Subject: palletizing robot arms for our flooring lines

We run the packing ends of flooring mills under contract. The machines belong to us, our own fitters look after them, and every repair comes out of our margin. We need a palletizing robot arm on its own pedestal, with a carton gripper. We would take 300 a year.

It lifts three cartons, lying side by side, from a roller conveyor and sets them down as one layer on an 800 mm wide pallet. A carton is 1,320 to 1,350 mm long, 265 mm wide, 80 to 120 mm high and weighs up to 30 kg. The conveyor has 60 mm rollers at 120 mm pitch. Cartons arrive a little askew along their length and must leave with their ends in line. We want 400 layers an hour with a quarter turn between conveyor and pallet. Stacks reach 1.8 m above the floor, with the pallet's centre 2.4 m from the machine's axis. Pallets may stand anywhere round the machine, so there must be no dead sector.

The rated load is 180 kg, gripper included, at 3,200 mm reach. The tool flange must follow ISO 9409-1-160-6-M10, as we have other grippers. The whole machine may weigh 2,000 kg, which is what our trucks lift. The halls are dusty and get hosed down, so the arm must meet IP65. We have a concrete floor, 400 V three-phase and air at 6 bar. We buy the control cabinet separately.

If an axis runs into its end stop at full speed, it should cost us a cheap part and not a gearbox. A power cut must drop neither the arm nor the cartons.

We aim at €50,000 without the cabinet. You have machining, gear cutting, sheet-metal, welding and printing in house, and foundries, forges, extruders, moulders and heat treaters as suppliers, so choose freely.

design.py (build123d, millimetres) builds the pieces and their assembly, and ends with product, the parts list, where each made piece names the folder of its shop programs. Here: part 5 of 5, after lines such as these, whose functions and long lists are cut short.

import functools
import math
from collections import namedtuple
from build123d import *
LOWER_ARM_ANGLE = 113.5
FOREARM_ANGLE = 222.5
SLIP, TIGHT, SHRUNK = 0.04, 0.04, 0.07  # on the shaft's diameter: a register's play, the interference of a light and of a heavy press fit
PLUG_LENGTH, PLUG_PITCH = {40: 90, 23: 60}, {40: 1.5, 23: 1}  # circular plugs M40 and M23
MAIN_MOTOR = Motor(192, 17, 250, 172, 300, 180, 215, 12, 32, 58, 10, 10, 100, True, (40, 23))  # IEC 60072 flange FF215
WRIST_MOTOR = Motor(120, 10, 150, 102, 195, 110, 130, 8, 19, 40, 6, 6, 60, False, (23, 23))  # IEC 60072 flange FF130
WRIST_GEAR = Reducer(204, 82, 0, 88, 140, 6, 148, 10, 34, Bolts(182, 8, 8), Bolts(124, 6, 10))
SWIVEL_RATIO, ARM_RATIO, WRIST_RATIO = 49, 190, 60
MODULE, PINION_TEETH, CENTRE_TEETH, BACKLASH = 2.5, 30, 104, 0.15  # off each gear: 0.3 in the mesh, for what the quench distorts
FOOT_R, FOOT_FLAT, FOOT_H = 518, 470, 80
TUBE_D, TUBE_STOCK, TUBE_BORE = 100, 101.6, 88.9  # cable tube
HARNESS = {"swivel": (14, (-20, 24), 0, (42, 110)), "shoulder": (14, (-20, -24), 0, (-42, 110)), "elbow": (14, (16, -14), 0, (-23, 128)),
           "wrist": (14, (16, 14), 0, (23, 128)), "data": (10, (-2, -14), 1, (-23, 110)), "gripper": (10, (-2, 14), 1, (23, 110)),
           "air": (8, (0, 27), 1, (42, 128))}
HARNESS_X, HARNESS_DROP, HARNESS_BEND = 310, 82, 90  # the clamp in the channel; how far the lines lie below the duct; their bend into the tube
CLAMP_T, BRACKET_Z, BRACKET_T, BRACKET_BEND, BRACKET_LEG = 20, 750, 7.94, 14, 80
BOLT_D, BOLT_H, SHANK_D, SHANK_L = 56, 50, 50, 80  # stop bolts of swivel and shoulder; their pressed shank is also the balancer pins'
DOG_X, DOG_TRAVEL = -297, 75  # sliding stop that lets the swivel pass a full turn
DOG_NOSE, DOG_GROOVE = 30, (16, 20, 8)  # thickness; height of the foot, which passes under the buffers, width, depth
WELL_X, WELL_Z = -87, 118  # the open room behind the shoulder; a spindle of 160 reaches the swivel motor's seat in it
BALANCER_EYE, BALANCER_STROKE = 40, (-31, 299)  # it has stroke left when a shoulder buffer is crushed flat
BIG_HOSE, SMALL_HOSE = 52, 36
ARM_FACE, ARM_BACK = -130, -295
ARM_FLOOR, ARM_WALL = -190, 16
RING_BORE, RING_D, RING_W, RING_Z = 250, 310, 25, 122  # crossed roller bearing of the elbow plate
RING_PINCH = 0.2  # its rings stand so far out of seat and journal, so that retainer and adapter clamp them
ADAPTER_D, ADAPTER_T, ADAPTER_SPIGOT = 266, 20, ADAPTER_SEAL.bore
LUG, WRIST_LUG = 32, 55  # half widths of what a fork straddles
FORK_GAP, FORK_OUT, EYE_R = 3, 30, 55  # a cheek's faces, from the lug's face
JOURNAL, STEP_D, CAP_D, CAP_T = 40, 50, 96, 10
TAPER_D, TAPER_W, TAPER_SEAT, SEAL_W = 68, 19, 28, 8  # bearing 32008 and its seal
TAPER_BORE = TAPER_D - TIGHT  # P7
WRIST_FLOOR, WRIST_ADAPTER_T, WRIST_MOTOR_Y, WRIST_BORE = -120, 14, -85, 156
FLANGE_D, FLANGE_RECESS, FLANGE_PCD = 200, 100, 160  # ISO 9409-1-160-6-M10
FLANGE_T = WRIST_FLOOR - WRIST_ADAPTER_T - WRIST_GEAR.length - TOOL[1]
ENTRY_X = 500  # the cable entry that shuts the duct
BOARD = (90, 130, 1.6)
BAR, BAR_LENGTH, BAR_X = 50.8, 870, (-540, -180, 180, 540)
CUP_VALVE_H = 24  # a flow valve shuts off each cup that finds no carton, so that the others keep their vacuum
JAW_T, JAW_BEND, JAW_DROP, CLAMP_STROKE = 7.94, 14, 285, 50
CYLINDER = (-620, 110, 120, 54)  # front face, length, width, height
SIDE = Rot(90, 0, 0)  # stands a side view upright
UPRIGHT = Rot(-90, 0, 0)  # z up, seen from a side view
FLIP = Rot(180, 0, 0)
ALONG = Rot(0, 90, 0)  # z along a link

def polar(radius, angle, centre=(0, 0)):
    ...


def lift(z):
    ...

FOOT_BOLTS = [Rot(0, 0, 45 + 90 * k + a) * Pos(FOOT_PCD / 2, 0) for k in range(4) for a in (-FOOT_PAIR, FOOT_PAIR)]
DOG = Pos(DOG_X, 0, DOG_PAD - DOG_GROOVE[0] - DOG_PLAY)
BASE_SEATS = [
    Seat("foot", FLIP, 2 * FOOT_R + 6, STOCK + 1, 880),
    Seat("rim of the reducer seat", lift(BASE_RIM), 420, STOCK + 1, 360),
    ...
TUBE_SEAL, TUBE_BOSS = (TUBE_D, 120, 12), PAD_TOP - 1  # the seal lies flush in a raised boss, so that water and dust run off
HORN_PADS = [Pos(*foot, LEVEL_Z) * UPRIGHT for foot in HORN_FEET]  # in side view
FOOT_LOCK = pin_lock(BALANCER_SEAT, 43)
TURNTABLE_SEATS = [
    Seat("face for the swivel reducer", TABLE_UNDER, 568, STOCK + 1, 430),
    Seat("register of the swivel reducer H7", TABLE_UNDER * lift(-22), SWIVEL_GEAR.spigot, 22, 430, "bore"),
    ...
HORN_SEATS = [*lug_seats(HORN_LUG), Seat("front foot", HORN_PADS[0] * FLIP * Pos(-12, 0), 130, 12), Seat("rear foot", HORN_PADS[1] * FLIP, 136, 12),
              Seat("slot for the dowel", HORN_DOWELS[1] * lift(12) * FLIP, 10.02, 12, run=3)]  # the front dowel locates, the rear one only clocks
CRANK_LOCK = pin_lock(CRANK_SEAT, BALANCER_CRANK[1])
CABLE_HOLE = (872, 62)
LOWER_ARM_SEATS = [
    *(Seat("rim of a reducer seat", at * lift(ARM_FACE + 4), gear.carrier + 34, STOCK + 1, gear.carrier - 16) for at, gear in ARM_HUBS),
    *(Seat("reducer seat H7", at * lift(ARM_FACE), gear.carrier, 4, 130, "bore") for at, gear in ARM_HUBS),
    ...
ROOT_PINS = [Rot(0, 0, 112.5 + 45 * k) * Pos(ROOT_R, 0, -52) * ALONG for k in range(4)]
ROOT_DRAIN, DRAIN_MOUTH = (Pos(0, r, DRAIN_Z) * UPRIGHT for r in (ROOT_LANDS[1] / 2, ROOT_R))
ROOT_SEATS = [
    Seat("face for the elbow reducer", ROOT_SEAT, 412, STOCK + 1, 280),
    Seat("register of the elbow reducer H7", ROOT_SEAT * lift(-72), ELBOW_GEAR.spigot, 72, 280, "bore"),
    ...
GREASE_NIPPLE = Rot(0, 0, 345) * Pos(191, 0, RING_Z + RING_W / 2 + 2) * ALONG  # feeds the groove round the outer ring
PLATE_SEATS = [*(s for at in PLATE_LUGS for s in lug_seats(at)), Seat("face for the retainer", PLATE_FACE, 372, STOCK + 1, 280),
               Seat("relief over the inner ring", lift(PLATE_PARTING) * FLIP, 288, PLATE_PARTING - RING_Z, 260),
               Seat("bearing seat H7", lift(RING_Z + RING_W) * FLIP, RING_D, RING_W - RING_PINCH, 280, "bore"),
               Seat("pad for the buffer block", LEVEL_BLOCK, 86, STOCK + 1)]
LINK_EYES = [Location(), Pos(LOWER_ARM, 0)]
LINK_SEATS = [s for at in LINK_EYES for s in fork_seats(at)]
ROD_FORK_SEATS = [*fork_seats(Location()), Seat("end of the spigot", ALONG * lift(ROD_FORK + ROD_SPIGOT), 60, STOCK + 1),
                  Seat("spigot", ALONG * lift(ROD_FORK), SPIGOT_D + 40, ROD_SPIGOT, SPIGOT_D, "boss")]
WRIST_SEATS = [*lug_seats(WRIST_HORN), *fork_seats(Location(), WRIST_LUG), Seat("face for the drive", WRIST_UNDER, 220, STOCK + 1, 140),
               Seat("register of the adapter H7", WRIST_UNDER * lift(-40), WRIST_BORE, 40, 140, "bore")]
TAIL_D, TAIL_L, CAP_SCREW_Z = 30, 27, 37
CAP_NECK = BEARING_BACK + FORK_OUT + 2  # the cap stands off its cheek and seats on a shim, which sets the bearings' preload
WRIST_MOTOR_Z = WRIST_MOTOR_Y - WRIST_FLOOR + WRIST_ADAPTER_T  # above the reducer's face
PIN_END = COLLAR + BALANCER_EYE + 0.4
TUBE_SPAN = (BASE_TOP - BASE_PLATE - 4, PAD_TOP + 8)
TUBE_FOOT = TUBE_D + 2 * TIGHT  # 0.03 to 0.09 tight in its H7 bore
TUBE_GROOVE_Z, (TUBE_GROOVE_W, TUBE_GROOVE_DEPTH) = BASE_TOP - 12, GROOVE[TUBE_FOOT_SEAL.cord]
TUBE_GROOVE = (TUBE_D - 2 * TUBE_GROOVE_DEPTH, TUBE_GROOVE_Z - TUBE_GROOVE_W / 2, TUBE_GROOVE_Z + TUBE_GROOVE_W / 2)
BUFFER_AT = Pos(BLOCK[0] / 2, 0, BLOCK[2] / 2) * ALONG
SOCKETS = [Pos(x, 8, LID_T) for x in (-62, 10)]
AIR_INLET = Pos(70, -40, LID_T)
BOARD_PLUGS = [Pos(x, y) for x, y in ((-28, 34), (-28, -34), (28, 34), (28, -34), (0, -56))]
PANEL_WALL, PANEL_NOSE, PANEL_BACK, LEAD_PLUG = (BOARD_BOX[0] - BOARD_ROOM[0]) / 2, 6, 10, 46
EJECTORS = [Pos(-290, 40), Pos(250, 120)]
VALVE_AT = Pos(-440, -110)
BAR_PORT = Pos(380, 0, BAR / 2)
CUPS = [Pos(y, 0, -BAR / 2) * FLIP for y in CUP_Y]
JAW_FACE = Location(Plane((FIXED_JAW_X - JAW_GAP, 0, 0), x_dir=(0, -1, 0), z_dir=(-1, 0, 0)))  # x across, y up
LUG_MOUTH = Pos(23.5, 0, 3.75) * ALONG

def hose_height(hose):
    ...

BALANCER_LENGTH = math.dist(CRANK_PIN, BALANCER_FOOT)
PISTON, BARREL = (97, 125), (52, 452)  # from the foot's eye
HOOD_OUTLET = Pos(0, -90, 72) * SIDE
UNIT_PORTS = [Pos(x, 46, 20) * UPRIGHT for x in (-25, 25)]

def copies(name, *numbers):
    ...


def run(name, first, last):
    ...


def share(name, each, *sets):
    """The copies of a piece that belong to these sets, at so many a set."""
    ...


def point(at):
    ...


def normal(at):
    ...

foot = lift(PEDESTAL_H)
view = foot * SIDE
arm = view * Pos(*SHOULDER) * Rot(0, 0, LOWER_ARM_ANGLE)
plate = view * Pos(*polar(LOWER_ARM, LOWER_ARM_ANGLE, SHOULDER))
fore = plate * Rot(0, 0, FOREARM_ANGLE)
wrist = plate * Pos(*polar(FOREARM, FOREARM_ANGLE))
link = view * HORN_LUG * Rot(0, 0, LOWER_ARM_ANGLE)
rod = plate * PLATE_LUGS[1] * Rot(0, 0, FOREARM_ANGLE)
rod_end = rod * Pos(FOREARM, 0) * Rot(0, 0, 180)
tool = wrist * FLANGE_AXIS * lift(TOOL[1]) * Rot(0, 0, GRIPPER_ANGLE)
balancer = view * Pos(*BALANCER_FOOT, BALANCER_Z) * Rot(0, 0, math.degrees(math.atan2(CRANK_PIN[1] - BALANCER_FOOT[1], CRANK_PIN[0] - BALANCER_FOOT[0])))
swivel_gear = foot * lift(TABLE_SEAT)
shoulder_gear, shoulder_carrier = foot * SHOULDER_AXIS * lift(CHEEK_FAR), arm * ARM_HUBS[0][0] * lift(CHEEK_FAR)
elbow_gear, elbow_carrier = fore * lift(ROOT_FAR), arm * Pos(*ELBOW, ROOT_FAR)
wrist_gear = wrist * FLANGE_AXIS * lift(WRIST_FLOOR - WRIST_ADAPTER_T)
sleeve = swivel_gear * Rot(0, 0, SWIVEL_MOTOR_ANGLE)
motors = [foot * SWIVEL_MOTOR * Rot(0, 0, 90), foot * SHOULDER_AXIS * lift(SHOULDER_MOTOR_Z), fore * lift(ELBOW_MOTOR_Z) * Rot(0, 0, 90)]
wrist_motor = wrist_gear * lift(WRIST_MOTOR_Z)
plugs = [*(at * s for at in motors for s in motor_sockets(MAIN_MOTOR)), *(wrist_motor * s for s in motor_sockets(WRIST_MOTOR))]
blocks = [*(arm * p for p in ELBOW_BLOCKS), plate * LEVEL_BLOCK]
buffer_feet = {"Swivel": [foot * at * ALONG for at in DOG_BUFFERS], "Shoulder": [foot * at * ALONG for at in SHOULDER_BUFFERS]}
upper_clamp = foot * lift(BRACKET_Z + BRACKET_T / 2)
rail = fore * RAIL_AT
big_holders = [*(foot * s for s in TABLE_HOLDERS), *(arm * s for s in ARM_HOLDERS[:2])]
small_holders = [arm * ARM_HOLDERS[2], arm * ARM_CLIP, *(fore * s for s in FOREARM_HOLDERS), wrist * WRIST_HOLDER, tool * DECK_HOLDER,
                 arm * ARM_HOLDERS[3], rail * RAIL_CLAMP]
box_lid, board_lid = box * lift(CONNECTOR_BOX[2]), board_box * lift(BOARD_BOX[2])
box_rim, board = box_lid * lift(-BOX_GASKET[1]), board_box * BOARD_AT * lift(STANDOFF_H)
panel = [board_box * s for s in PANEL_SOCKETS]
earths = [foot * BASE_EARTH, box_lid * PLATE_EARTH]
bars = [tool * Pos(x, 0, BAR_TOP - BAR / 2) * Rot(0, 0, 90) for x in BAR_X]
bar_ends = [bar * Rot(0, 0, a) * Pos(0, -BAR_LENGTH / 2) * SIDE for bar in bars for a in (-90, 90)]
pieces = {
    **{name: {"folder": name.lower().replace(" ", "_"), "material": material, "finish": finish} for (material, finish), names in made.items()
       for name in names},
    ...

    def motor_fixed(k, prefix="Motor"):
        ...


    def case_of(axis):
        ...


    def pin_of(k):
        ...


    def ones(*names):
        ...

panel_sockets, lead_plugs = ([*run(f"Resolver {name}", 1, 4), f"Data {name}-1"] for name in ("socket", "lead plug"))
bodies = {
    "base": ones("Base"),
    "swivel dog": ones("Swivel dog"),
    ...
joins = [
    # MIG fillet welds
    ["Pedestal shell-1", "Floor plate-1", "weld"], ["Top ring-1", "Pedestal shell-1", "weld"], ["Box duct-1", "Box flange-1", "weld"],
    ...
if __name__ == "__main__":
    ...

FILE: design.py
    def hinge(name, on, moves, at, limits=None, **more):
        return {"name": name, "type": "hinge", "on": on, "moves": moves, "at": point(at), "axis": normal(at), **({"range": limits} if limits else {}), **more}

    def slide(name, on, moves, at, limits):
        return {"name": name, "type": "slide", "on": on, "moves": moves, "at": point(at), "axis": normal(at), "range": list(limits)}

    bent = FOREARM_ANGLE - LOWER_ARM_ANGLE
    joints = [
        hinge("swivel", "base", "turntable", swivel_gear, [-185, 185]),
        hinge("shoulder", "turntable", "lower arm", shoulder_gear, [180 - 129 - LOWER_ARM_ANGLE, 180 - LOWER_ARM_ANGLE]),
        # The controller also keeps the forearm from rising more than 19 degrees above level, a degree short of the elbow plate's buffer,
        # and keeps the gripper off the turntable: the elbow reaches -19 with the lower arm level, and 161 with it upright
        hinge("elbow", "lower arm", "forearm", elbow_gear, [-19 - bent, 161 - bent]),
        hinge("wrist pivot", "forearm", "wrist", wrist),
        hinge("flange", "wrist", "gripper", wrist_gear, [-350, 350]),
        slide("clamp", "gripper", "moving jaw", tool * JAW_FACE * Pos(0, CYLINDER[3] / 2), (0, CLAMP_STROKE)),
        hinge("plate pivot", "forearm", "elbow plate", plate * lift(RING_Z + RING_W / 2)),
        hinge("rear link foot", "turntable", "rear link", link),
        hinge("top rod head", "elbow plate", "top rod", rod),
        hinge("balancer foot", "turntable", "balancer barrel", balancer),
        slide("balancer stroke", "balancer barrel", "balancer rod", balancer * ALONG * lift(PISTON[1]), BALANCER_STROKE),
        slide("dog slide", "base", "swivel dog", foot * DOG * lift(DOG_GROOVE[0]) * UPRIGHT, (-DOG_TRAVEL, DOG_TRAVEL)),
        hinge("centre gear", "turntable", "centre gear", sleeve * lift(15)),
        hinge("swivel rotor", "turntable", "swivel rotor", motors[0]),
        hinge("shoulder rotor", "turntable", "shoulder rotor", motors[1]),
        hinge("elbow rotor", "forearm", "elbow rotor", motors[2]),
        hinge("wrist rotor", "wrist", "wrist rotor", wrist_motor),
    ]

    # ------------------------------------------------------------ order of assembly
    UP, DOWN, NEAR, FAR, REAR, FRONT = [0, 0, 1], [0, 0, -1], [0, -1, 0], [0, 1, 0], [1, 0, 0], [-1, 0, 0]

    def put(names, way=None, travel=60):
        return {"put": [names] if isinstance(names, str) else names, **({"from": way, "travel": travel} if way else {})}

    def group(name, steps, way, travel):
        return [{"group": name, "steps": steps}, put(f"@{name}", way, travel)]

    def fit_bearings(k):
        return [put([f"{name}-{2 * k - 1 + side}" for name in names], way, 40) for side, way in enumerate((NEAR, FAR))
                for names in (("Pivot bearing outer ring", "Pivot bearing inner ring"), ("Pivot seal",))]

    def fit_pin(k):
        return [put(pin_of(k), NEAR, 180), put(share("Pin screw, thread lock", 4, k), NEAR, 30),
                *group(f"cap {k}", [put(f"Pivot cap-{k}"), put(f"Preload shim-{k}", NEAR)], FAR, 50), put(f"Preload screw, thread lock-{k}", FAR, 50)]

    def fit_buffers(axis):
        return [put(f"{axis} buffer-{k}", normal(at), 30) for k, at in enumerate(buffer_feet[axis], 1)]

    def fit_blocks(way, *numbers):
        return [put(copies("Block pin", *numbers), way, 30),
                *(step for k in numbers
                  for step in group(f"buffer {k}", [put(f"Buffer block-{k}"), put(f"Stop buffer-{k}", normal(blocks[k - 1] * BUFFER_AT), 30)], way, 60)),
                put(share("Block screw", 2, *numbers), way, 70)]

    def fit_holders(kind, *numbers):
        places, first = (big_holders, 0) if kind == "Large" else (small_holders, len(big_holders))
        return [put(name, normal(places[n - 1]), 90) for n in numbers for name in (f"{kind} hose holder-{n}", f"Holder screw, thread lock-{first + n}")]

    def fit_motor(k, axis, on_shaft, way, back, prefix="Motor"):
        steps = [put([*motor_fixed(k, prefix), f"{prefix} rotor-{k}"]), *(put(f"{name}-1", back, 200) for name in on_shaft)]
        plugged = [put([f"Power plug-{k}", f"Resolver plug-{k}"], back, 20)] if prefix == "Motor" else []
        return [put(f"{prefix} O-ring-{k}", way, 300), *group(f"{axis} motor", steps + plugged, way, 420), put(share(f"{prefix} screw", 4, k), way, 320)]

    def fit_earth(k):
        return [put(f"{name}-{k}", normal(earths[k - 1])) for name in ("Earth lug", "Earth washer", "Earth screw, thread lock")]

    def whole(axis):
        return [*case_of(axis), f"{axis} reducer carrier-1"]

    turntable_steps = [
        put("Turntable-1"), put(["Tube seal-1", "Stop bolt-1"], DOWN, 110), put("Balancer pin-1", FAR, 90),
        put("Foot set screw, thread lock-1", normal(FOOT_LOCK)),
        *group("swivel reducer", [put([*whole("Swivel"), "Swivel reducer input-1"]), put("Swivel O-ring-1", UP), put("Centre gear-1", UP),
                                  put(run("Centre gear screw", 1, 6), UP, 70)], DOWN, 120),
        put(run("Swivel case screw", 1, 16), DOWN, 120),
    ]
    foot_steps = [
        put("Base-1"), *group("cable tube", [put("Cable tube-1"), put("Tube O-ring-1", DOWN)], UP, 60),
        put(["Dowel-1", "Swivel dog-1"], UP), put("Dog keeper-1", REAR, 20), put("Dog keeper-2", FRONT),
        put(run("Keeper screw", 1, 12), UP), *fit_buffers("Swivel"), put("Sump O-ring-1", UP, 300),
        *group("turntable", turntable_steps, UP, 270), put(share("Carrier washer", 12, 1), DOWN, 200),
        put([*share("Carrier screw", 12, 1), *ones("Oil plug", "Channel clamp", "Tube grommet")], DOWN, 200),
        put("Harness tray-1", DOWN), put(run("Tray screw, thread lock", 1, 4), DOWN), put("Tube grommet-2", UP),
        put("Harness bracket-1", REAR), put(run("Bracket screw", 1, 2), REAR), put("Harness clamp-1", UP),
    ]
    plate_steps = [put("Elbow plate-1"), put([*ones("Plate bearing outer ring", "Plate bearing inner ring"), *run("Plate bearing seal", 1, 2)], FAR),
                   put("Bearing retainer-1", FAR), put(run("Retainer screw", 1, 8), FAR), put("Grease nipple-1", normal(plate * GREASE_NIPPLE), 20),
                   *fit_bearings(2), *fit_bearings(3), *fit_blocks(FAR, 3)]
    forearm_steps = [
        put("Forearm shell-1"), put("Root fitting-1", FAR, 240), *(put(f"Root pin-{k}", normal(fore * s)) for k, s in enumerate(ROOT_PINS, 1)),
        put("Elbow oil plug-1", normal(fore * ROOT_DRAIN)), put("Tip fitting-1", NEAR, 120), *fit_bearings(5),
        *group("elbow reducer", [put(whole("Elbow")), put("Elbow O-ring-1", NEAR, 90)], FAR, 100), put(run("Elbow case screw", 1, 16), FAR, 80),
        put("Stop pin-1", FAR, 80), put("Stop pin screw-1", FAR, 80), *fit_holders("Small", 3, 4),
        *group("hose rail", [put("Hose rail-1"), put("Hose guide-1", normal(rail * FLIP)), put(run("Rail screw, thread lock", 3, 4), normal(rail), 70),
                             *fit_holders("Small", 8), put(run("Rail nut", 1, 3), normal(rail * FLIP))], normal(rail), 60),
        put(run("Rail screw, thread lock", 1, 2), normal(rail), 70), *group("elbow plate", plate_steps, NEAR, 60), put("Adapter O-ring-1", NEAR),
        put("Elbow adapter-1", NEAR), put(run("Adapter screw", 1, 8), NEAR, 70),
        *fit_motor(3, "elbow", ["Elbow input gear", "Elbow input screw, thread lock"], NEAR, FAR),
    ]
    wrist_steps = [
        put("Wrist housing-1"), *fit_bearings(4), *fit_holders("Small", 5),
        *group("wrist drive", [put("Wrist adapter-1"), put("Wrist oil plug-1", FAR),
                               *fit_motor(1, "wrist", ["Wrist input gear", "Wrist input screw, thread lock"], UP, DOWN, "Wrist motor")], DOWN, 260),
                               put(["Wrist power plug-1", "Resolver plug-4"], REAR, 30),
        *group("wrist reducer", [put(whole("Wrist")), put("Wrist O-ring-1", UP)], DOWN, 40), put(run("Wrist case screw", 1, 8), DOWN, 130),
        *group("tool flange", [put("Tool flange-1"), put(["Dowel-4", "Flange O-ring-1"], UP), put("Oil plug-7", DOWN)], DOWN, 40),
        put(run("Flange screw", 1, 6), DOWN),
    ]
    sides = [normal(at) for at in bar_ends[:2]]
    deck_steps = [
        put("Gripper deck-1"), put(["Dowel-5", "Centring ring-1", "Valve block-1", *run("Vacuum ejector", 1, 2)], UP), put(run("Valve screw", 1, 6), UP, 90),
        put("Fixed jaw-1", UP, 300), put(run("Clamp screw, thread lock", 1, 3), UP), *fit_holders("Small", 6),
        put(ones("Clamp cylinder", "Clamp cylinder yoke"), UP), put(run("Cylinder screw", 1, 4), UP, 90),
        put(run("Slide rail", 1, 2), DOWN), put(run("Slide screw", 1, 6), DOWN), put(run("Slide carriage", 1, 2), normal(tool * JAW_FACE), 160),
        put("Moving jaw-1", normal(tool * JAW_FACE), 160), put(run("Carriage washer", 1, 8), DOWN), put(run("Carriage screw, thread lock", 1, 8), DOWN),
        put(run("Clamp screw, thread lock", 4, 7), normal(tool * JAW_FACE)),
    ]
    gripper_steps = [
        put("Gripper rail-1"), put(run("Cup bar", 1, 4), DOWN), put("Gripper rail-2", UP),
        *(put(copies("Bar end", *range(1 + k, 9, 2)), way) for k, way in enumerate(sides)),
        *(step for k, way in enumerate(sides)
          for step in (put(copies("Side guide", *range(1 + k, 9, 2)), way), put(share("Guide screw, thread lock", 2, *range(1 + k, 9, 2)), way))),
        put(run("Cup valve", 1, 24), DOWN), put(run("Suction cup", 1, 24), DOWN), put(run("Push-in fitting", 1, 4), UP),
        *group("deck", deck_steps, UP, 300),
        put(run("Deck screw", 1, 8), UP, 140), put(run("Rail spacer", 1, 8), DOWN, 120), put(run("Deck nut", 1, 8), DOWN),
    ]
    # The harness is drawn in before the covers go on; oil, the balancer's gas and the zero positions come last
    order = [
        put("Floor plate-1"), put("Pedestal shell-1", UP), put("Top ring-1", UP), *(put(run(name, 1, 12), UP, 80)
                for name in ("Anchor stud", "Anchor washer", "Anchor nut")), put(ones("Base pin", "Sword pin"), UP),
        *group("foot", foot_steps, UP, 60), *({"put": [f"{name}-{k}"], "path": [[0, 0, 80], point(at)]} for name in ("Base washer", "Base bolt")
                                              for k, at in enumerate(FOOT_BOLTS, 1)),
        put("Near cover-1", NEAR, 480), put("Far cover-1", FAR, 480), put(run("Cover washer", 1, 4), UP), put(run("Cover screw", 1, 4), UP), *fit_earth(1),
        *group("connector box", [put("Box flange-1"), *(put(name, REAR) for name in ones("Box duct", "Box back", "Connector box", "Box rim")),
                                 put("Cable entry-1", FRONT)], REAR, 80), put(run("Box screw", 1, 4), REAR),
        put("Box gasket-1", REAR), *group("connector plate",
                                          [put("Connector plate-1"), *fit_earth(2), put([*run("Connector socket", 1, 2), "Air inlet-1"], REAR),
                                           put(run("Socket screw", 1, 8), REAR)], REAR, 60),
        put(run("Lid screw", 1, 8), REAR), put(run("Connector hood", 1, 2), REAR),
        put(["Oil plug-2", "Swivel gauge cartridge-1", *run("Dowel", 6, 7)], UP), put([*copies("Oil plug", 3, 8), "Boss screw-1"], NEAR, 260),
        *fit_holders("Large", 1, 2, 3),
        # The swivel motor goes in with its brake released, so that the pinion can turn into mesh.
        *fit_motor(1, "swivel", ["Swivel pinion", "Pinion washer", "Pinion screw, thread lock"], UP, DOWN),
        *group("board box", [put("Board box-1"), put(run("Standoff", 1, 4), UP, 80), put("Resolver board-1", UP, 80), put(run("Board screw", 1, 4), UP, 80),
                             {"put": panel_sockets, "path": [[-20, 0, 0], [0, 0, 60]]}, put(run("Socket nut", 1, 5), REAR)],
               UP, 200), put(run("Board box screw", 1, 2), UP, 100),
        put("Board box gasket-1", UP), put("Board box lid-1", UP), put(run("Lid screw", 9, 12), UP), put(lead_plugs, REAR),
        *group("horn", [put("Horn bracket-1"), *fit_bearings(1)], UP, 60), put(run("Horn screw", 1, 4), UP, 140),
        *group("shoulder reducer", [put(whole("Shoulder")), put("Shoulder O-ring-1", NEAR)], FAR, 100), put(run("Shoulder case screw", 1, 16), FAR, 120),
        *fit_buffers("Shoulder"),
        *fit_motor(2, "shoulder", ["Shoulder input gear", "Shoulder input screw, thread lock"], NEAR, FAR),
        *group("lower arm", [put("Lower arm-1"), put("Balancer pin-2", FAR, 90), put("Crank set screw, thread lock-1", normal(arm * CRANK_LOCK)),
                             put([*run("Dowel", 2, 3), *run("Hub O-ring", 1, 2), "Stop bolt-2"], NEAR, 90), *fit_blocks(NEAR, 1, 2),
                             *fit_holders("Large", 4, 5),
                             *fit_holders("Small", 1, 2, 7),
                             put([*run("Oil plug", 4, 6), *run("Arm gauge cartridge", 1, 2)], FAR, 220)], FAR, 120),
        put(share("Carrier washer", 12, 2), FAR, 200), put(share("Carrier screw", 12, 2), FAR, 200),
        put(ones("Balancer barrel", "Balancer rod"), FAR, 100), put(run("Balancer washer", 1, 2), FAR),
        put(run("Balancer bolt, thread lock", 1, 2), FAR),
        *group("forearm", forearm_steps, NEAR, 80), put(share("Carrier washer", 12, 3), FAR, 200), put(share("Carrier screw", 12, 3), FAR, 200),
        *group("wrist", wrist_steps, normal(fore * ALONG), 160), *fit_pin(5),
        put("Rear link-1", normal(link * SIDE), 160), *fit_pin(1), *fit_pin(2),
        *group("top rod", [put("Top rod-1"), put("Rod fork-1", normal(rod_end * ALONG), 80), put("Rod fork-2", normal(rod * ALONG), 80)], normal(rod * SIDE),
               160), *fit_pin(3), *fit_pin(4),
        *group("gripper", gripper_steps, DOWN, 100), put(run("Tool screw", 1, 6), DOWN),
    ]

    # ------------------------------------------------------------ cables
    def via(body, frame, place, heading):
        return [body, point(frame * Pos(*place)), [round(v, 4) for v in ((frame * Pos(*heading)).position - frame.position).normalized()]]

    def out_of(body, spot, length=0):
        return via(body, spot, (0, 0, length), (0, 0, 1))

    def into(body, spot, length=0):
        return via(body, spot, (0, 0, length), (0, 0, -1))

    def held(body, holder, hose, way=1):
        return [via(body, holder, (way * x, 0, hose_height(hose)), (way, 0, 0)) for x in (-16, 16)]

    def cable(d, *through, finish="black rubber"):
        return {"d": d, "finish": finish, "through": list(through)}

    def backward(way):
        return [[body, at, [-v for v in heading]] for body, at, heading in way[::-1]]

    def riser(line):
        """From a connector through cable entry, cover and web to the clamp in the channel; from there free, over the tray
        and up the cable tube, to the clamp on the turntable."""
        _, (x, y), socket, (side, z) = HARNESS[line]
        low = z - HARNESS_DROP
        return [via("base", box_lid * SOCKETS[socket], (0, z - 85, -16), (0, 0, -1)),
                *(via("base", foot, (at, side, z), (-1, 0, 0)) for at in (540, ENTRY_X, FOOT_FLAT)),
                via("base", foot, ((FOOT_FLAT + HARNESS_X + CLAMP_T / 2) / 2, side, (z + low) / 2), (-1, 0, -1.3)),
                *(via("base", foot, (HARNESS_X + way * CLAMP_T / 2, side, low), (-1, 0, 0)) for way in (1, -1)),
                via("base", foot, (x + HARNESS_BEND, (side + 2 * y) / 3, low), (-1, (y - side) / 300, 0)),
                via("base", foot, (x, y, low + HARNESS_BEND), (0, 0, 1)),
                *(via("turntable", upper_clamp, (x, y, way * CLAMP_T / 2), (0, 0, 1)) for way in (-1, 1))]

    def from_plug(body, k):
        return out_of(body, plugs[k], PLUG_LENGTH[(MAIN_MOTOR if k < 6 else WRIST_MOTOR).plugs[k % 2]])

    def to_board(k):
        return [into("turntable", panel[k], PANEL_NOSE + LEAD_PLUG)]

    def pigtail(k):
        return [into("turntable", panel[k], -PANEL_WALL - PANEL_BACK), into("turntable", board * BOARD_PLUGS[k], BOARD[2])]

    def on_table(place, heading):
        return via("turntable", foot, place, heading)

    def in_hose(y, z, way=1):
        return via("turntable", big_holders[0], (-40, y, hose_height(BIG_HOSE) + z), (way, 0, 0))

    def from_shoulder(k, x):
        return [from_plug("turntable", k), via("turntable", view, (-190, 700 + x, 135), (1, -0.9, -0.1)),
                via("turntable", view, (-65 + x, 560 + x, 200), (1, -1, 0)), via("turntable", view, (x, 506, WELL_Z + 7), (0, 0, -1))]

    def from_elbow(k, y):
        """A loop of 0.85 m under the motor lets the elbow run through its range."""
        return [from_plug("forearm", k), via("forearm", fore, (70, 132 + y, 250), (1, 0.3, -0.2)), via("forearm", fore, (155, 157 + y, 310), (0.2, 0.1, 1)),
                via("forearm", fore, (163 - y, 212 + y, 365), (0.2, 1, 0.1)), via("forearm", fore, (188 - y, 282 + y, 320), (0.1, 0.3, -1)),
                via("forearm", fore, (143 - y, 272 + y, 120), (-0.4, -0.2, -1)), via("lower arm", arm, (1025, -33 + y, -25), (0, 0.2, -1)),
                via("lower arm", small_holders[1], (0, 0.7 * y, hose_height(SMALL_HOSE) - 2), (-1, 0.1, -0.5)),
                via("lower arm", arm, (905 + y, 14, -108), (-0.9, 1, -0.2)),
                *(via("lower arm", arm * Pos(*CABLE_HOLE), (y, 0, z), (0, 0, -1)) for z in (ARM_FLOOR, ARM_BACK + 18)),
                via("lower arm", arm, (815, 98 + y, -336), (-1, 0.6, -0.05))]

    def from_wrist(k, y):
        return [from_plug("wrist", k), via("wrist", wrist, (-77, 60 + y, -52), (0.2, 0, -1)), via("wrist", wrist, (10, y / 2, -130), (1, -0.1, 0))]

    def over_elbow(z, wide):
        """A line leaves the grey hose on the elbow's axis for a loop of its own, to the clamp on the forearm's rail."""
        return [*to_axis, via("lower arm", arm, (1345 + z, 120, -335), (1, 0.8, 0.1)), via("forearm", fore, (50, -310 - wide / 2, -150), (0.3, -0.3, 1)),
                via("forearm", fore, (180, -320 - wide / 2, z), (1, 0.3, 0.1)),
                *(via("forearm", small_holders[7], (x, z, hose_height(SMALL_HOSE)), (1, 0, 0)) for x in (-16, 16)),
                via("forearm", fore, (500, -360 - wide, z), (1, -0.9, 0)),
                via("forearm", fore, (640, -405 - wide, z), (1, 0.4, 0)), via("forearm", fore, (745, -290, -45 + z / 2), (0, 1, -0.3)),
                via("forearm", fore, (660, -170, -85), (-0.3, 1, -0.2)), *on_forearm]

    def on_tool(place, heading):
        return via("gripper", tool, place, heading)

    lower_hose = [held("turntable", big_holders[0], BIG_HOSE)[1], on_table((436, -140, 360), (-0.1, -1, 0)), on_table((320, -325, 358), (-1, -0.6, 0)),
                  *held("turntable", big_holders[1], BIG_HOSE),
                  *(on_table((*polar(r, a), 353), (*polar(1, a - 90), 0)) for r, a in ((424, -108), (440, -142))), *held("turntable", big_holders[2], BIG_HOSE),
                  on_table((-440, 440, 380), (-0.2, 1, 0.7)),
                  via("lower arm", arm, (20, 144, -542), (1, -0.2, 0.4)), *held("lower arm", big_holders[3], BIG_HOSE),
                  held("lower arm", big_holders[4], BIG_HOSE)[0],
                  via("lower arm", big_holders[4], (30, 0, hose_height(BIG_HOSE)), (1, 0, 0))]
    to_axis = [*held("lower arm", small_holders[0], SMALL_HOSE),
               *(via("lower arm", arm, (*polar(139, a, (1117, 44)), -327), (*polar(1, a + 90), 0)) for a in (-130, -95, -60)),
               *held("lower arm", small_holders[6], SMALL_HOSE)]
    on_forearm = [*held("forearm", small_holders[2], SMALL_HOSE), *held("forearm", small_holders[3], SMALL_HOSE)]
    # From the elbow's axis 0.93 m of hose span a gap that stays 0.8 m.
    elbow_hose = [*to_axis, via("lower arm", arm, (1244, 156, -332), (-0.7, 1, 0)), via("lower arm", arm, (1046, 272, -250), (-0.7, 0.7, 1)),
                  via("forearm", fore, (512, 8, -104), (0.75, -1, 0.05)), *on_forearm]
    # 0.75 m pass the wrist pivot. The loop to the deck, 1.85 m, winds round the wrist drive as the flange turns, and lasts for 350 degrees each way.
    tool_hose = [via("wrist", wrist, (70, 46, -150), (-1, -0.7, -0.4)), via("wrist", wrist, (-70, 20, -168), (-1, 0.2, 0.1)),
                 via("wrist", wrist, (-194, 120, -90), (-0.3, 1, 0.8)), via("wrist", wrist, (-252, 202, -6), (-1, 0.6, 0.7)),
                 *held("wrist", small_holders[4], SMALL_HOSE), via("wrist", tool, (-246, -192, 408), (-1, 0.3, -0.6)),
                 on_tool((-550, -226, 108), (-0.2, -0.9, -1)), on_tool((-366, -438, -12), (1, -0.1, 0)), on_tool((-154, -290, 38), (0.2, 1, 0.3)),
                 on_tool((-184, 22, 62), (0.2, 1, -0.1)), *held("gripper", small_holders[5], SMALL_HOSE)]

    def over_motor(line):
        """From the clamp the lines arch to the rear, between the swivel motor and the well's wall."""
        x, y = HARNESS[line][1]
        return [*riser(line), on_table((82, y - 26, 850 - x), (1, -0.4, 0)), on_table((186 - 0.7 * x, y - 62, 756 - 0.7 * x), (0.7, 0, -1))]

    def to_hose(line, y, z):
        return [*over_motor(line), on_table((305 + y, 20, 610 + z), (0.3, 1, -0.5)), on_table((340 + y, 192 + z / 2, 496), (0.2, 0.5, -1)),
                on_table((364 + y, 204 - z / 2, 406 + z / 2), (0.3, -0.35, -1)), in_hose(y, z), *lower_hose]

    def from_hose(k, y):
        return [*backward(lower_hose), in_hose(y, 14, -1), on_table((425 + y, 190, 392), (1, 0.1, 0.6)),
                on_table((484 + 2 * y, 110, 436), (0, -1, 0.2)), *to_board(k)]

    def on_floor(d, x, y):
        return [via("base", Location(), (x + 170, y - 40, d / 2 + 1), (1, -0.1, 0)), via("base", Location(), (x + 260, y - 45, d / 2 + 1), (1, 0, 0))]

    def from_valve(y, z):
        return via("gripper", tool * VALVE_AT, (65, y, z), (1, 0, 0))

    def to_valve(z):
        return [*tool_hose, on_tool((140, 20, z), (0, -1, 0)), on_tool((0, -120, z), (-1, 0, 0)), *backward([from_valve(0, z)])]

    # Supply, from the cabinet, which holds the fuses, the servo amplifiers, the brake outputs and the two-channel stop circuit that cuts them:
    #   motor rail, 3 x 400 V, 20 A (55 A peak for under a second) to each main motor and 6 A (18 A) to the wrist motor, with its earth core and
    #     24 V 1 A for its brake: floor cable, connector 1, one 14 mm cable an axis up the cable tube, each to its Power plug or the Wrist power plug.
    #     Against overload the amplifiers limit the current, and trip on the windings' thermistors.
    #   logic rail, 24 V 0.3 A, with the RS-485 pair: floor cable, connector 2, 10 mm screened cable, Data socket, J5 of the resolver board.
    #     Resolvers and thermistors: screened leads from Resolver plug 1 to 4, by Resolver socket 1 to 4, to J1 to J4.
    #   gripper rail, 24 V 2 A, and air at 6 bar: connector 2 and the air inlet to the valve block, which feeds both ejectors
    #     and the clamp cylinder, and returns the pressure, vacuum and piston switches. Three outputs of the cabinet switch clamp, suction
    #     and blow-off; each ejector's lead has a core for either valve. Blow-off fills the 5.7 l of bars and cups in 0.5 s,
    #     and the arm lifts only when both vacuum switches have dropped out.
    #   earth: 16 mm2 from the cabinet to Earth lug 1 on the base; a wire from connector 1 to Earth lug 2 on the connector plate.
    # Lines that lie side by side in a hose are drawn on its centre line
    cables = [
        *(cable(d, out_of("base", box_lid * at * HOOD_OUTLET), via("base", foot, (x, y, -330), (0.05, 0, -1)), *on_floor(d, x, y))
          for d, at, x, y in ((32, SOCKETS[0], 765, -90), (24, SOCKETS[1], 890, -30))),
        cable(8, out_of("base", box_lid * AIR_INLET, 18), via("base", foot, (790, 80, -90), (0, 0.1, -1)), via("base", foot, (800, 60, -480), (0.1, -0.1, -1)),
              *on_floor(8, 800, 20), finish="blue plastic"),
        cable(7, out_of("base", earths[0] * LUG_MOUTH), via("base", foot, (505, 275, -50), (0.3, 0.2, -1)), via("base", foot, (590, 290, -470), (0.2, 0, -1)),
              via("base", Location(), (720, 230, 4.5), (1, -0.8, 0)), *on_floor(7, 850, 50)),
        cable(4, via("base", box_lid * SOCKETS[0], (0, 10, -16), (0, 0, -1)), via("base", box_lid, (-60, 62, -50), (0.4, 1, 0.5)),
              via("base", box_lid, (-12, 42, -8), (0.1, -1, 0)), into("base", earths[1] * LUG_MOUTH)),
        cable(14, *riser("swivel"), on_table((12, 92, 839), (0.45, 1, 0)), *(on_table((44, 160, z), (0, 0, -1)) for z in (760, 550)),
              on_table((108, 172, 486), (1, 0.1, 0)), *backward([from_plug("turntable", 0)])),
        cable(14, *riser("shoulder"), on_table((36, -60, 832), (1, -0.65, 0)), on_table((92, -96, 764), (0, 0, -1)),
              on_table((4, -54, 578), (-0.35, 0, -1)), *backward(from_shoulder(2, -16))),
        cable(14, *to_hose("elbow", 0, -12)[:-1], *backward(from_elbow(4, -7))),
        cable(14, *to_hose("wrist", 0, 12), *over_elbow(-9, 40), *backward(from_wrist(6, -22))),
        cable(10, *over_motor("data"), on_table((400, -70, 630), (1, 0.1, -0.5)), on_table((486, -34, 495), (0, 0.3, -1)), *to_board(4)),
        cable(10, *to_hose("gripper", -14, 0), *over_elbow(3, 5), *to_valve(26)),
        cable(8, into("base", box_lid * AIR_INLET, -22), *to_hose("air", 14, 0)[1:], *over_elbow(12, -45), *to_valve(12)),
        cable(8, from_plug("turntable", 1), on_table((150, 205, 530), (0.7, 0.7, 0)), on_table((225, 195, 540), (1, -0.5, 0)),
              on_table((380, 104, 530), (1, -0.2, 0)), on_table((478, 84, 486), (0, -0.2, -1)), *to_board(0)),
        cable(8, *from_shoulder(3, 16), on_table((90, -70, 505), (1, 0, 0.1)), on_table((410, -30, 540), (1, 0.2, 0)),
              on_table((476, -6, 490), (0, 0.2, -1)), *to_board(1)),
        cable(8, *from_elbow(5, 8), *from_hose(2, -4)[1:]),
        cable(8, *from_wrist(7, 22), *backward(elbow_hose), *from_hose(3, 8)),
        *(cable(3.5, *pigtail(k)) for k in range(len(panel))),
        cable(BIG_HOSE, in_hose(0, 0), *lower_hose),
        cable(SMALL_HOSE, lower_hose[-1], *elbow_hose, *tool_hose, finish="dark grey rubber"),
        *(cable(8, out_of("gripper", tool * VALVE_AT * port), on_tool((CYLINDER[0] + CYLINDER[1], y, CYLINDER[3] / 2), (-1, 0, 0)))
          for port, y in zip(UNIT_PORTS, (-14, 14))),
        cable(4, via("gripper", tool * VALVE_AT, (-55, 32, 30), (0, 1, 0)), on_tool((CYLINDER[0] + CYLINDER[1], -28, 48), (-1, 0.6, 0))),  # piston switches
        *(cable(d, from_valve(12, z), via("gripper", tool * EJECTORS[0], (0, -32, z), (0, 1, 0))) for d, z in ((8, 16), (5, 28))),  # air and lead to each ejector
        *(cable(d, from_valve(-12, z), on_tool((40, -140, z - 6), (1, 0.1, 0)), via("gripper", tool * EJECTORS[1], (0, -32, z), (0, 1, 0)))
          for d, z in ((8, 16), (5, 28))),
        *(cable(8, out_of("gripper", tool * EJECTORS[k // 2] * UNIT_PORTS[k % 2]),
                on_tool(((x + EJECTORS[k // 2].position.X) / 2, 300, 25), (x - EJECTORS[k // 2].position.X, 200, 0)), into("gripper", bars[k] * BAR_PORT, 21))
          for k, x in enumerate(BAR_X)),
    ]

    # ------------------------------------------------------------ fits
    P7 = [-0.011, 0.019]  # 68 P7, from the size as drawn

    def fit(d, z, size, at=Location()):
        return {"at": point(at * lift(z)), "d": d, "size": size}

    def seat_fits(seats):
        return [fit(s.clear if s.fit == "boss" else s.d, s.high / 2, P7 if grade == "P7" else grade, s.spot)
                for s in seats for grade in [s.name[-2:]] if grade in ("H7", "H8", "P7", "h8")]

    def pin_fits(lug):
        return [fit(JOURNAL, 0, "h6"), fit(STEP_D - SLIP, lug + FORK_OUT / 2, "h6"), fit(TAIL_D - SLIP, -lug, "h7")]

    def levels(*places):
        return [{"at": [r, 0, z], "place": 0.05} for r, z in places]

    fits = {
        **{name: seat_fits(seats) for name, seats in (("Base", BASE_SEATS), ("Lower arm", LOWER_ARM_SEATS), ("Rear link", LINK_SEATS),
                                                      ("Rod fork", ROD_FORK_SEATS), ("Wrist housing", WRIST_SEATS))},
        # Both pads of the horn, and both its feet, are cut in one set-up with one tool; the worst step, 0.24, bends its slim front arm with 40 MPa.
        **{name: seat_fits(seats) + [{"at": point(frame * pad * Pos(0, 16)), "place": 0.06} for pad in HORN_PADS]
           for name, seats, frame in (("Turntable", TURNTABLE_SEATS, SIDE), ("Horn bracket", HORN_SEATS, Location()))},
        "Cable tube": [fit(TUBE_FOOT, TUBE_SPAN[0] + 12, "js6"), {**fit(TUBE_D, TUBE_BOSS - 9, "h8"), "ra": 0.4}, fit(TUBE_GROOVE[0], TUBE_GROOVE_Z, "h9")],
        "Root fitting": seat_fits(ROOT_SEATS) + levels((RING_BORE / 2 + 5, RING_Z), (RING_BORE / 2 - 5, RING_Z + RING_W - RING_PINCH)),
        "Elbow plate": seat_fits(PLATE_SEATS) + levels((RING_D / 2 - 5, RING_Z + RING_W), (RING_D / 2 + 5, RING_Z + RING_PINCH)),
        "Tip fitting": [fit(TAPER_BORE, way * (WRIST_LUG - TAPER_SEAT / 2), P7) for way in (1, -1)],
        "Pivot pin": pin_fits(LUG),
        "Wrist shaft": pin_fits(WRIST_LUG),
        "Pivot cap": [fit(STEP_D - SLIP, CAP_NECK / 2, "h6"), fit(TAIL_D, TAIL_L / 2, "H7")],
        "Balancer pin": [fit(SHANK_D + SHRUNK, -SHANK_L / 4, "h5"), fit(STEP_D - SLIP, PIN_END / 2, "h6")],
        "Stop bolt": [fit(SHANK_D + SHRUNK, -SHANK_L / 2, "h5")],
        "Elbow adapter": [fit(ADAPTER_SPIGOT - SLIP, -4, "h7"), fit(MAIN_MOTOR.spigot, ADAPTER_T - 4, "H7")],
        "Wrist adapter": [fit(WRIST_GEAR.spigot, 4, "H7"), fit(WRIST_MOTOR.spigot, WRIST_MOTOR_Z / 2, "H7"), fit(WRIST_BORE - SLIP, WRIST_MOTOR_Z / 2, "h7")],
        "Tool flange": [fit(FLANGE_RECESS, 4, "H7"), fit(WRIST_GEAR.carrier, FLANGE_T + 2, "H7"), fit(FLANGE_D - SLIP, 4, "h7")],
    }

    product = {
        "name": "Four-axis palletizing robot arm",
        "yearly": 300,
        "pieces": pieces,
        "bodies": bodies,
        "joins": joins,
        "joints": joints,
        "loops": [{"between": pair, "at": point(at), "axis": normal(at)} for pair, at in (
            (["rear link", "elbow plate"], link * LINK_EYES[1]), (["top rod", "wrist"], rod_end),
            (["balancer rod", "lower arm"], balancer * Pos(BALANCER_LENGTH, 0)))],
        # Swivel, shoulder, elbow and elbow plate meet their buffers within a degree past the controller's range; a buffer that was hit is replaced.
        "stops": [{"joint": "dog slide", "at": at, "between": ["Swivel dog-1", buffer]}
                  for at, buffer in ((-DOG_TRAVEL, "Swivel buffer-1"), (DOG_TRAVEL, "Swivel buffer-2"))]
        + [{"joint": "clamp", "at": at, "between": ones("Clamp cylinder yoke", "Clamp cylinder")} for at in (0, CLAMP_STROKE)],
        "followers": [{"joint": "dog slide", "between": ones("Swivel dog", "Stop bolt"), "pushed": True}],
        # Cranks, cycloid discs, pins and lip seals of the bought reducers are drawn as one with case and carrier
        "couples": [
            {"follows": "centre gear", "drive": "swivel", "ratio": -SWIVEL_RATIO, "between": ones("Swivel reducer input", "Swivel reducer case"), "unit": True},
            {"follows": "swivel rotor", "drive": "centre gear", "ratio": -CENTRE_TEETH / PINION_TEETH, "between": ones("Swivel pinion", "Centre gear")},
            {"follows": "shoulder rotor", "drive": "shoulder", "ratio": ARM_RATIO, "between": ones("Shoulder input gear", "Shoulder reducer carrier"),
             "unit": True},
            {"follows": "elbow rotor", "drive": "elbow", "ratio": -ARM_RATIO, "between": ones("Elbow input gear", "Elbow reducer carrier"), "unit": True},
            {"follows": "wrist rotor", "drive": "flange", "ratio": WRIST_RATIO, "between": ones("Wrist input gear", "Wrist reducer carrier"), "unit": True},
        ],
        # Rated is the torque that motor and reducer hold for good at low speed; at full speed a main motor's 5.5 kW leave about 3 kN m,
        # and the rest of a move's second comes from its peak torque.
        "drives": [
            {"joint": "swivel", "by": ["Motor stator-1", "Motor rotor-1"], "rated": 4900, "peak": 12000, "speed": 105, "brake": True},
            # Motor and reducer alone; of the 10.8 kN m of the stretched arm the balancer takes 5.2
            {"joint": "shoulder", "by": ["Motor stator-2", "Motor rotor-2"], "rated": 6100, "peak": 17000, "speed": 95, "brake": True},
            {"joint": "elbow", "by": ["Motor stator-3", "Motor rotor-3"], "rated": 4400, "peak": 11000, "speed": 95, "brake": True},
            {"joint": "flange", "by": ones("Wrist motor stator", "Wrist motor rotor"), "rated": 480, "peak": 1400, "speed": 300, "brake": True},
            {"joint": "clamp", "by": ones("Clamp cylinder", "Clamp cylinder yoke"), "rated": 630, "peak": 630, "speed": 200, "brake": False},
        ],
        "tools": [{"on": "Tool flange-1", "at": point(tool), "payload_kg": 180}],  # gripper and cartons together
        "cables": cables,
        "order": order,
        # One cycle: set the layer down, open and blow off, swing to the conveyor, grip, and come back over the pallet.
        "show": [
            {"move": {"shoulder": 10, "elbow": -2}, "seconds": 0.7},
            {"move": {"clamp": CLAMP_STROKE}, "seconds": 0.6},
            {"move": {"shoulder": -15, "elbow": -10}, "seconds": 0.8},
            {"move": {"swivel": -90, "flange": 145}, "seconds": 1.5},
            {"move": {"shoulder": 28, "elbow": -20}, "seconds": 0.9},
            {"move": {"clamp": 0}, "seconds": 0.3},
            {"move": {"shoulder": -8, "elbow": -12}, "seconds": 0.8},
            {"move": {"swivel": 0, "flange": 0, "shoulder": 0, "elbow": 0}, "seconds": 1.6},
        ],
        "tolerances": {**{name: {"general": "ISO 2768-mK", "features": features} for name, features in fits.items()},
                       "together": [["Forearm shell", "Root fitting"]]},
        "stands": False,
        # The studs go on into the concrete, 170 deep in resin; only what stands above the floor is drawn
        "mounted": ["Floor plate-1", *run("Anchor stud", 1, 12)],
        # 1200 kg for the robot; 385 kg for the pedestal and 65 kg for the gripper are estimates.
        # IP65 is the arm's, not the gripper's; the cup bars hold 0.6 bar under the room's pressure
        "spec": {"grams": 1650000, "ip": 65, "mates": [["Tool flange-1", "PCD 160"]],
                 "flows": [{"of": "air", "bar": 0.6, "in": point(bars[0] * s * lift(CUP_VALVE_H + 12)), "out": point(bars[0] * BAR_PORT * lift(18)), "bore": 5}
                           for s in CUPS]},
    }
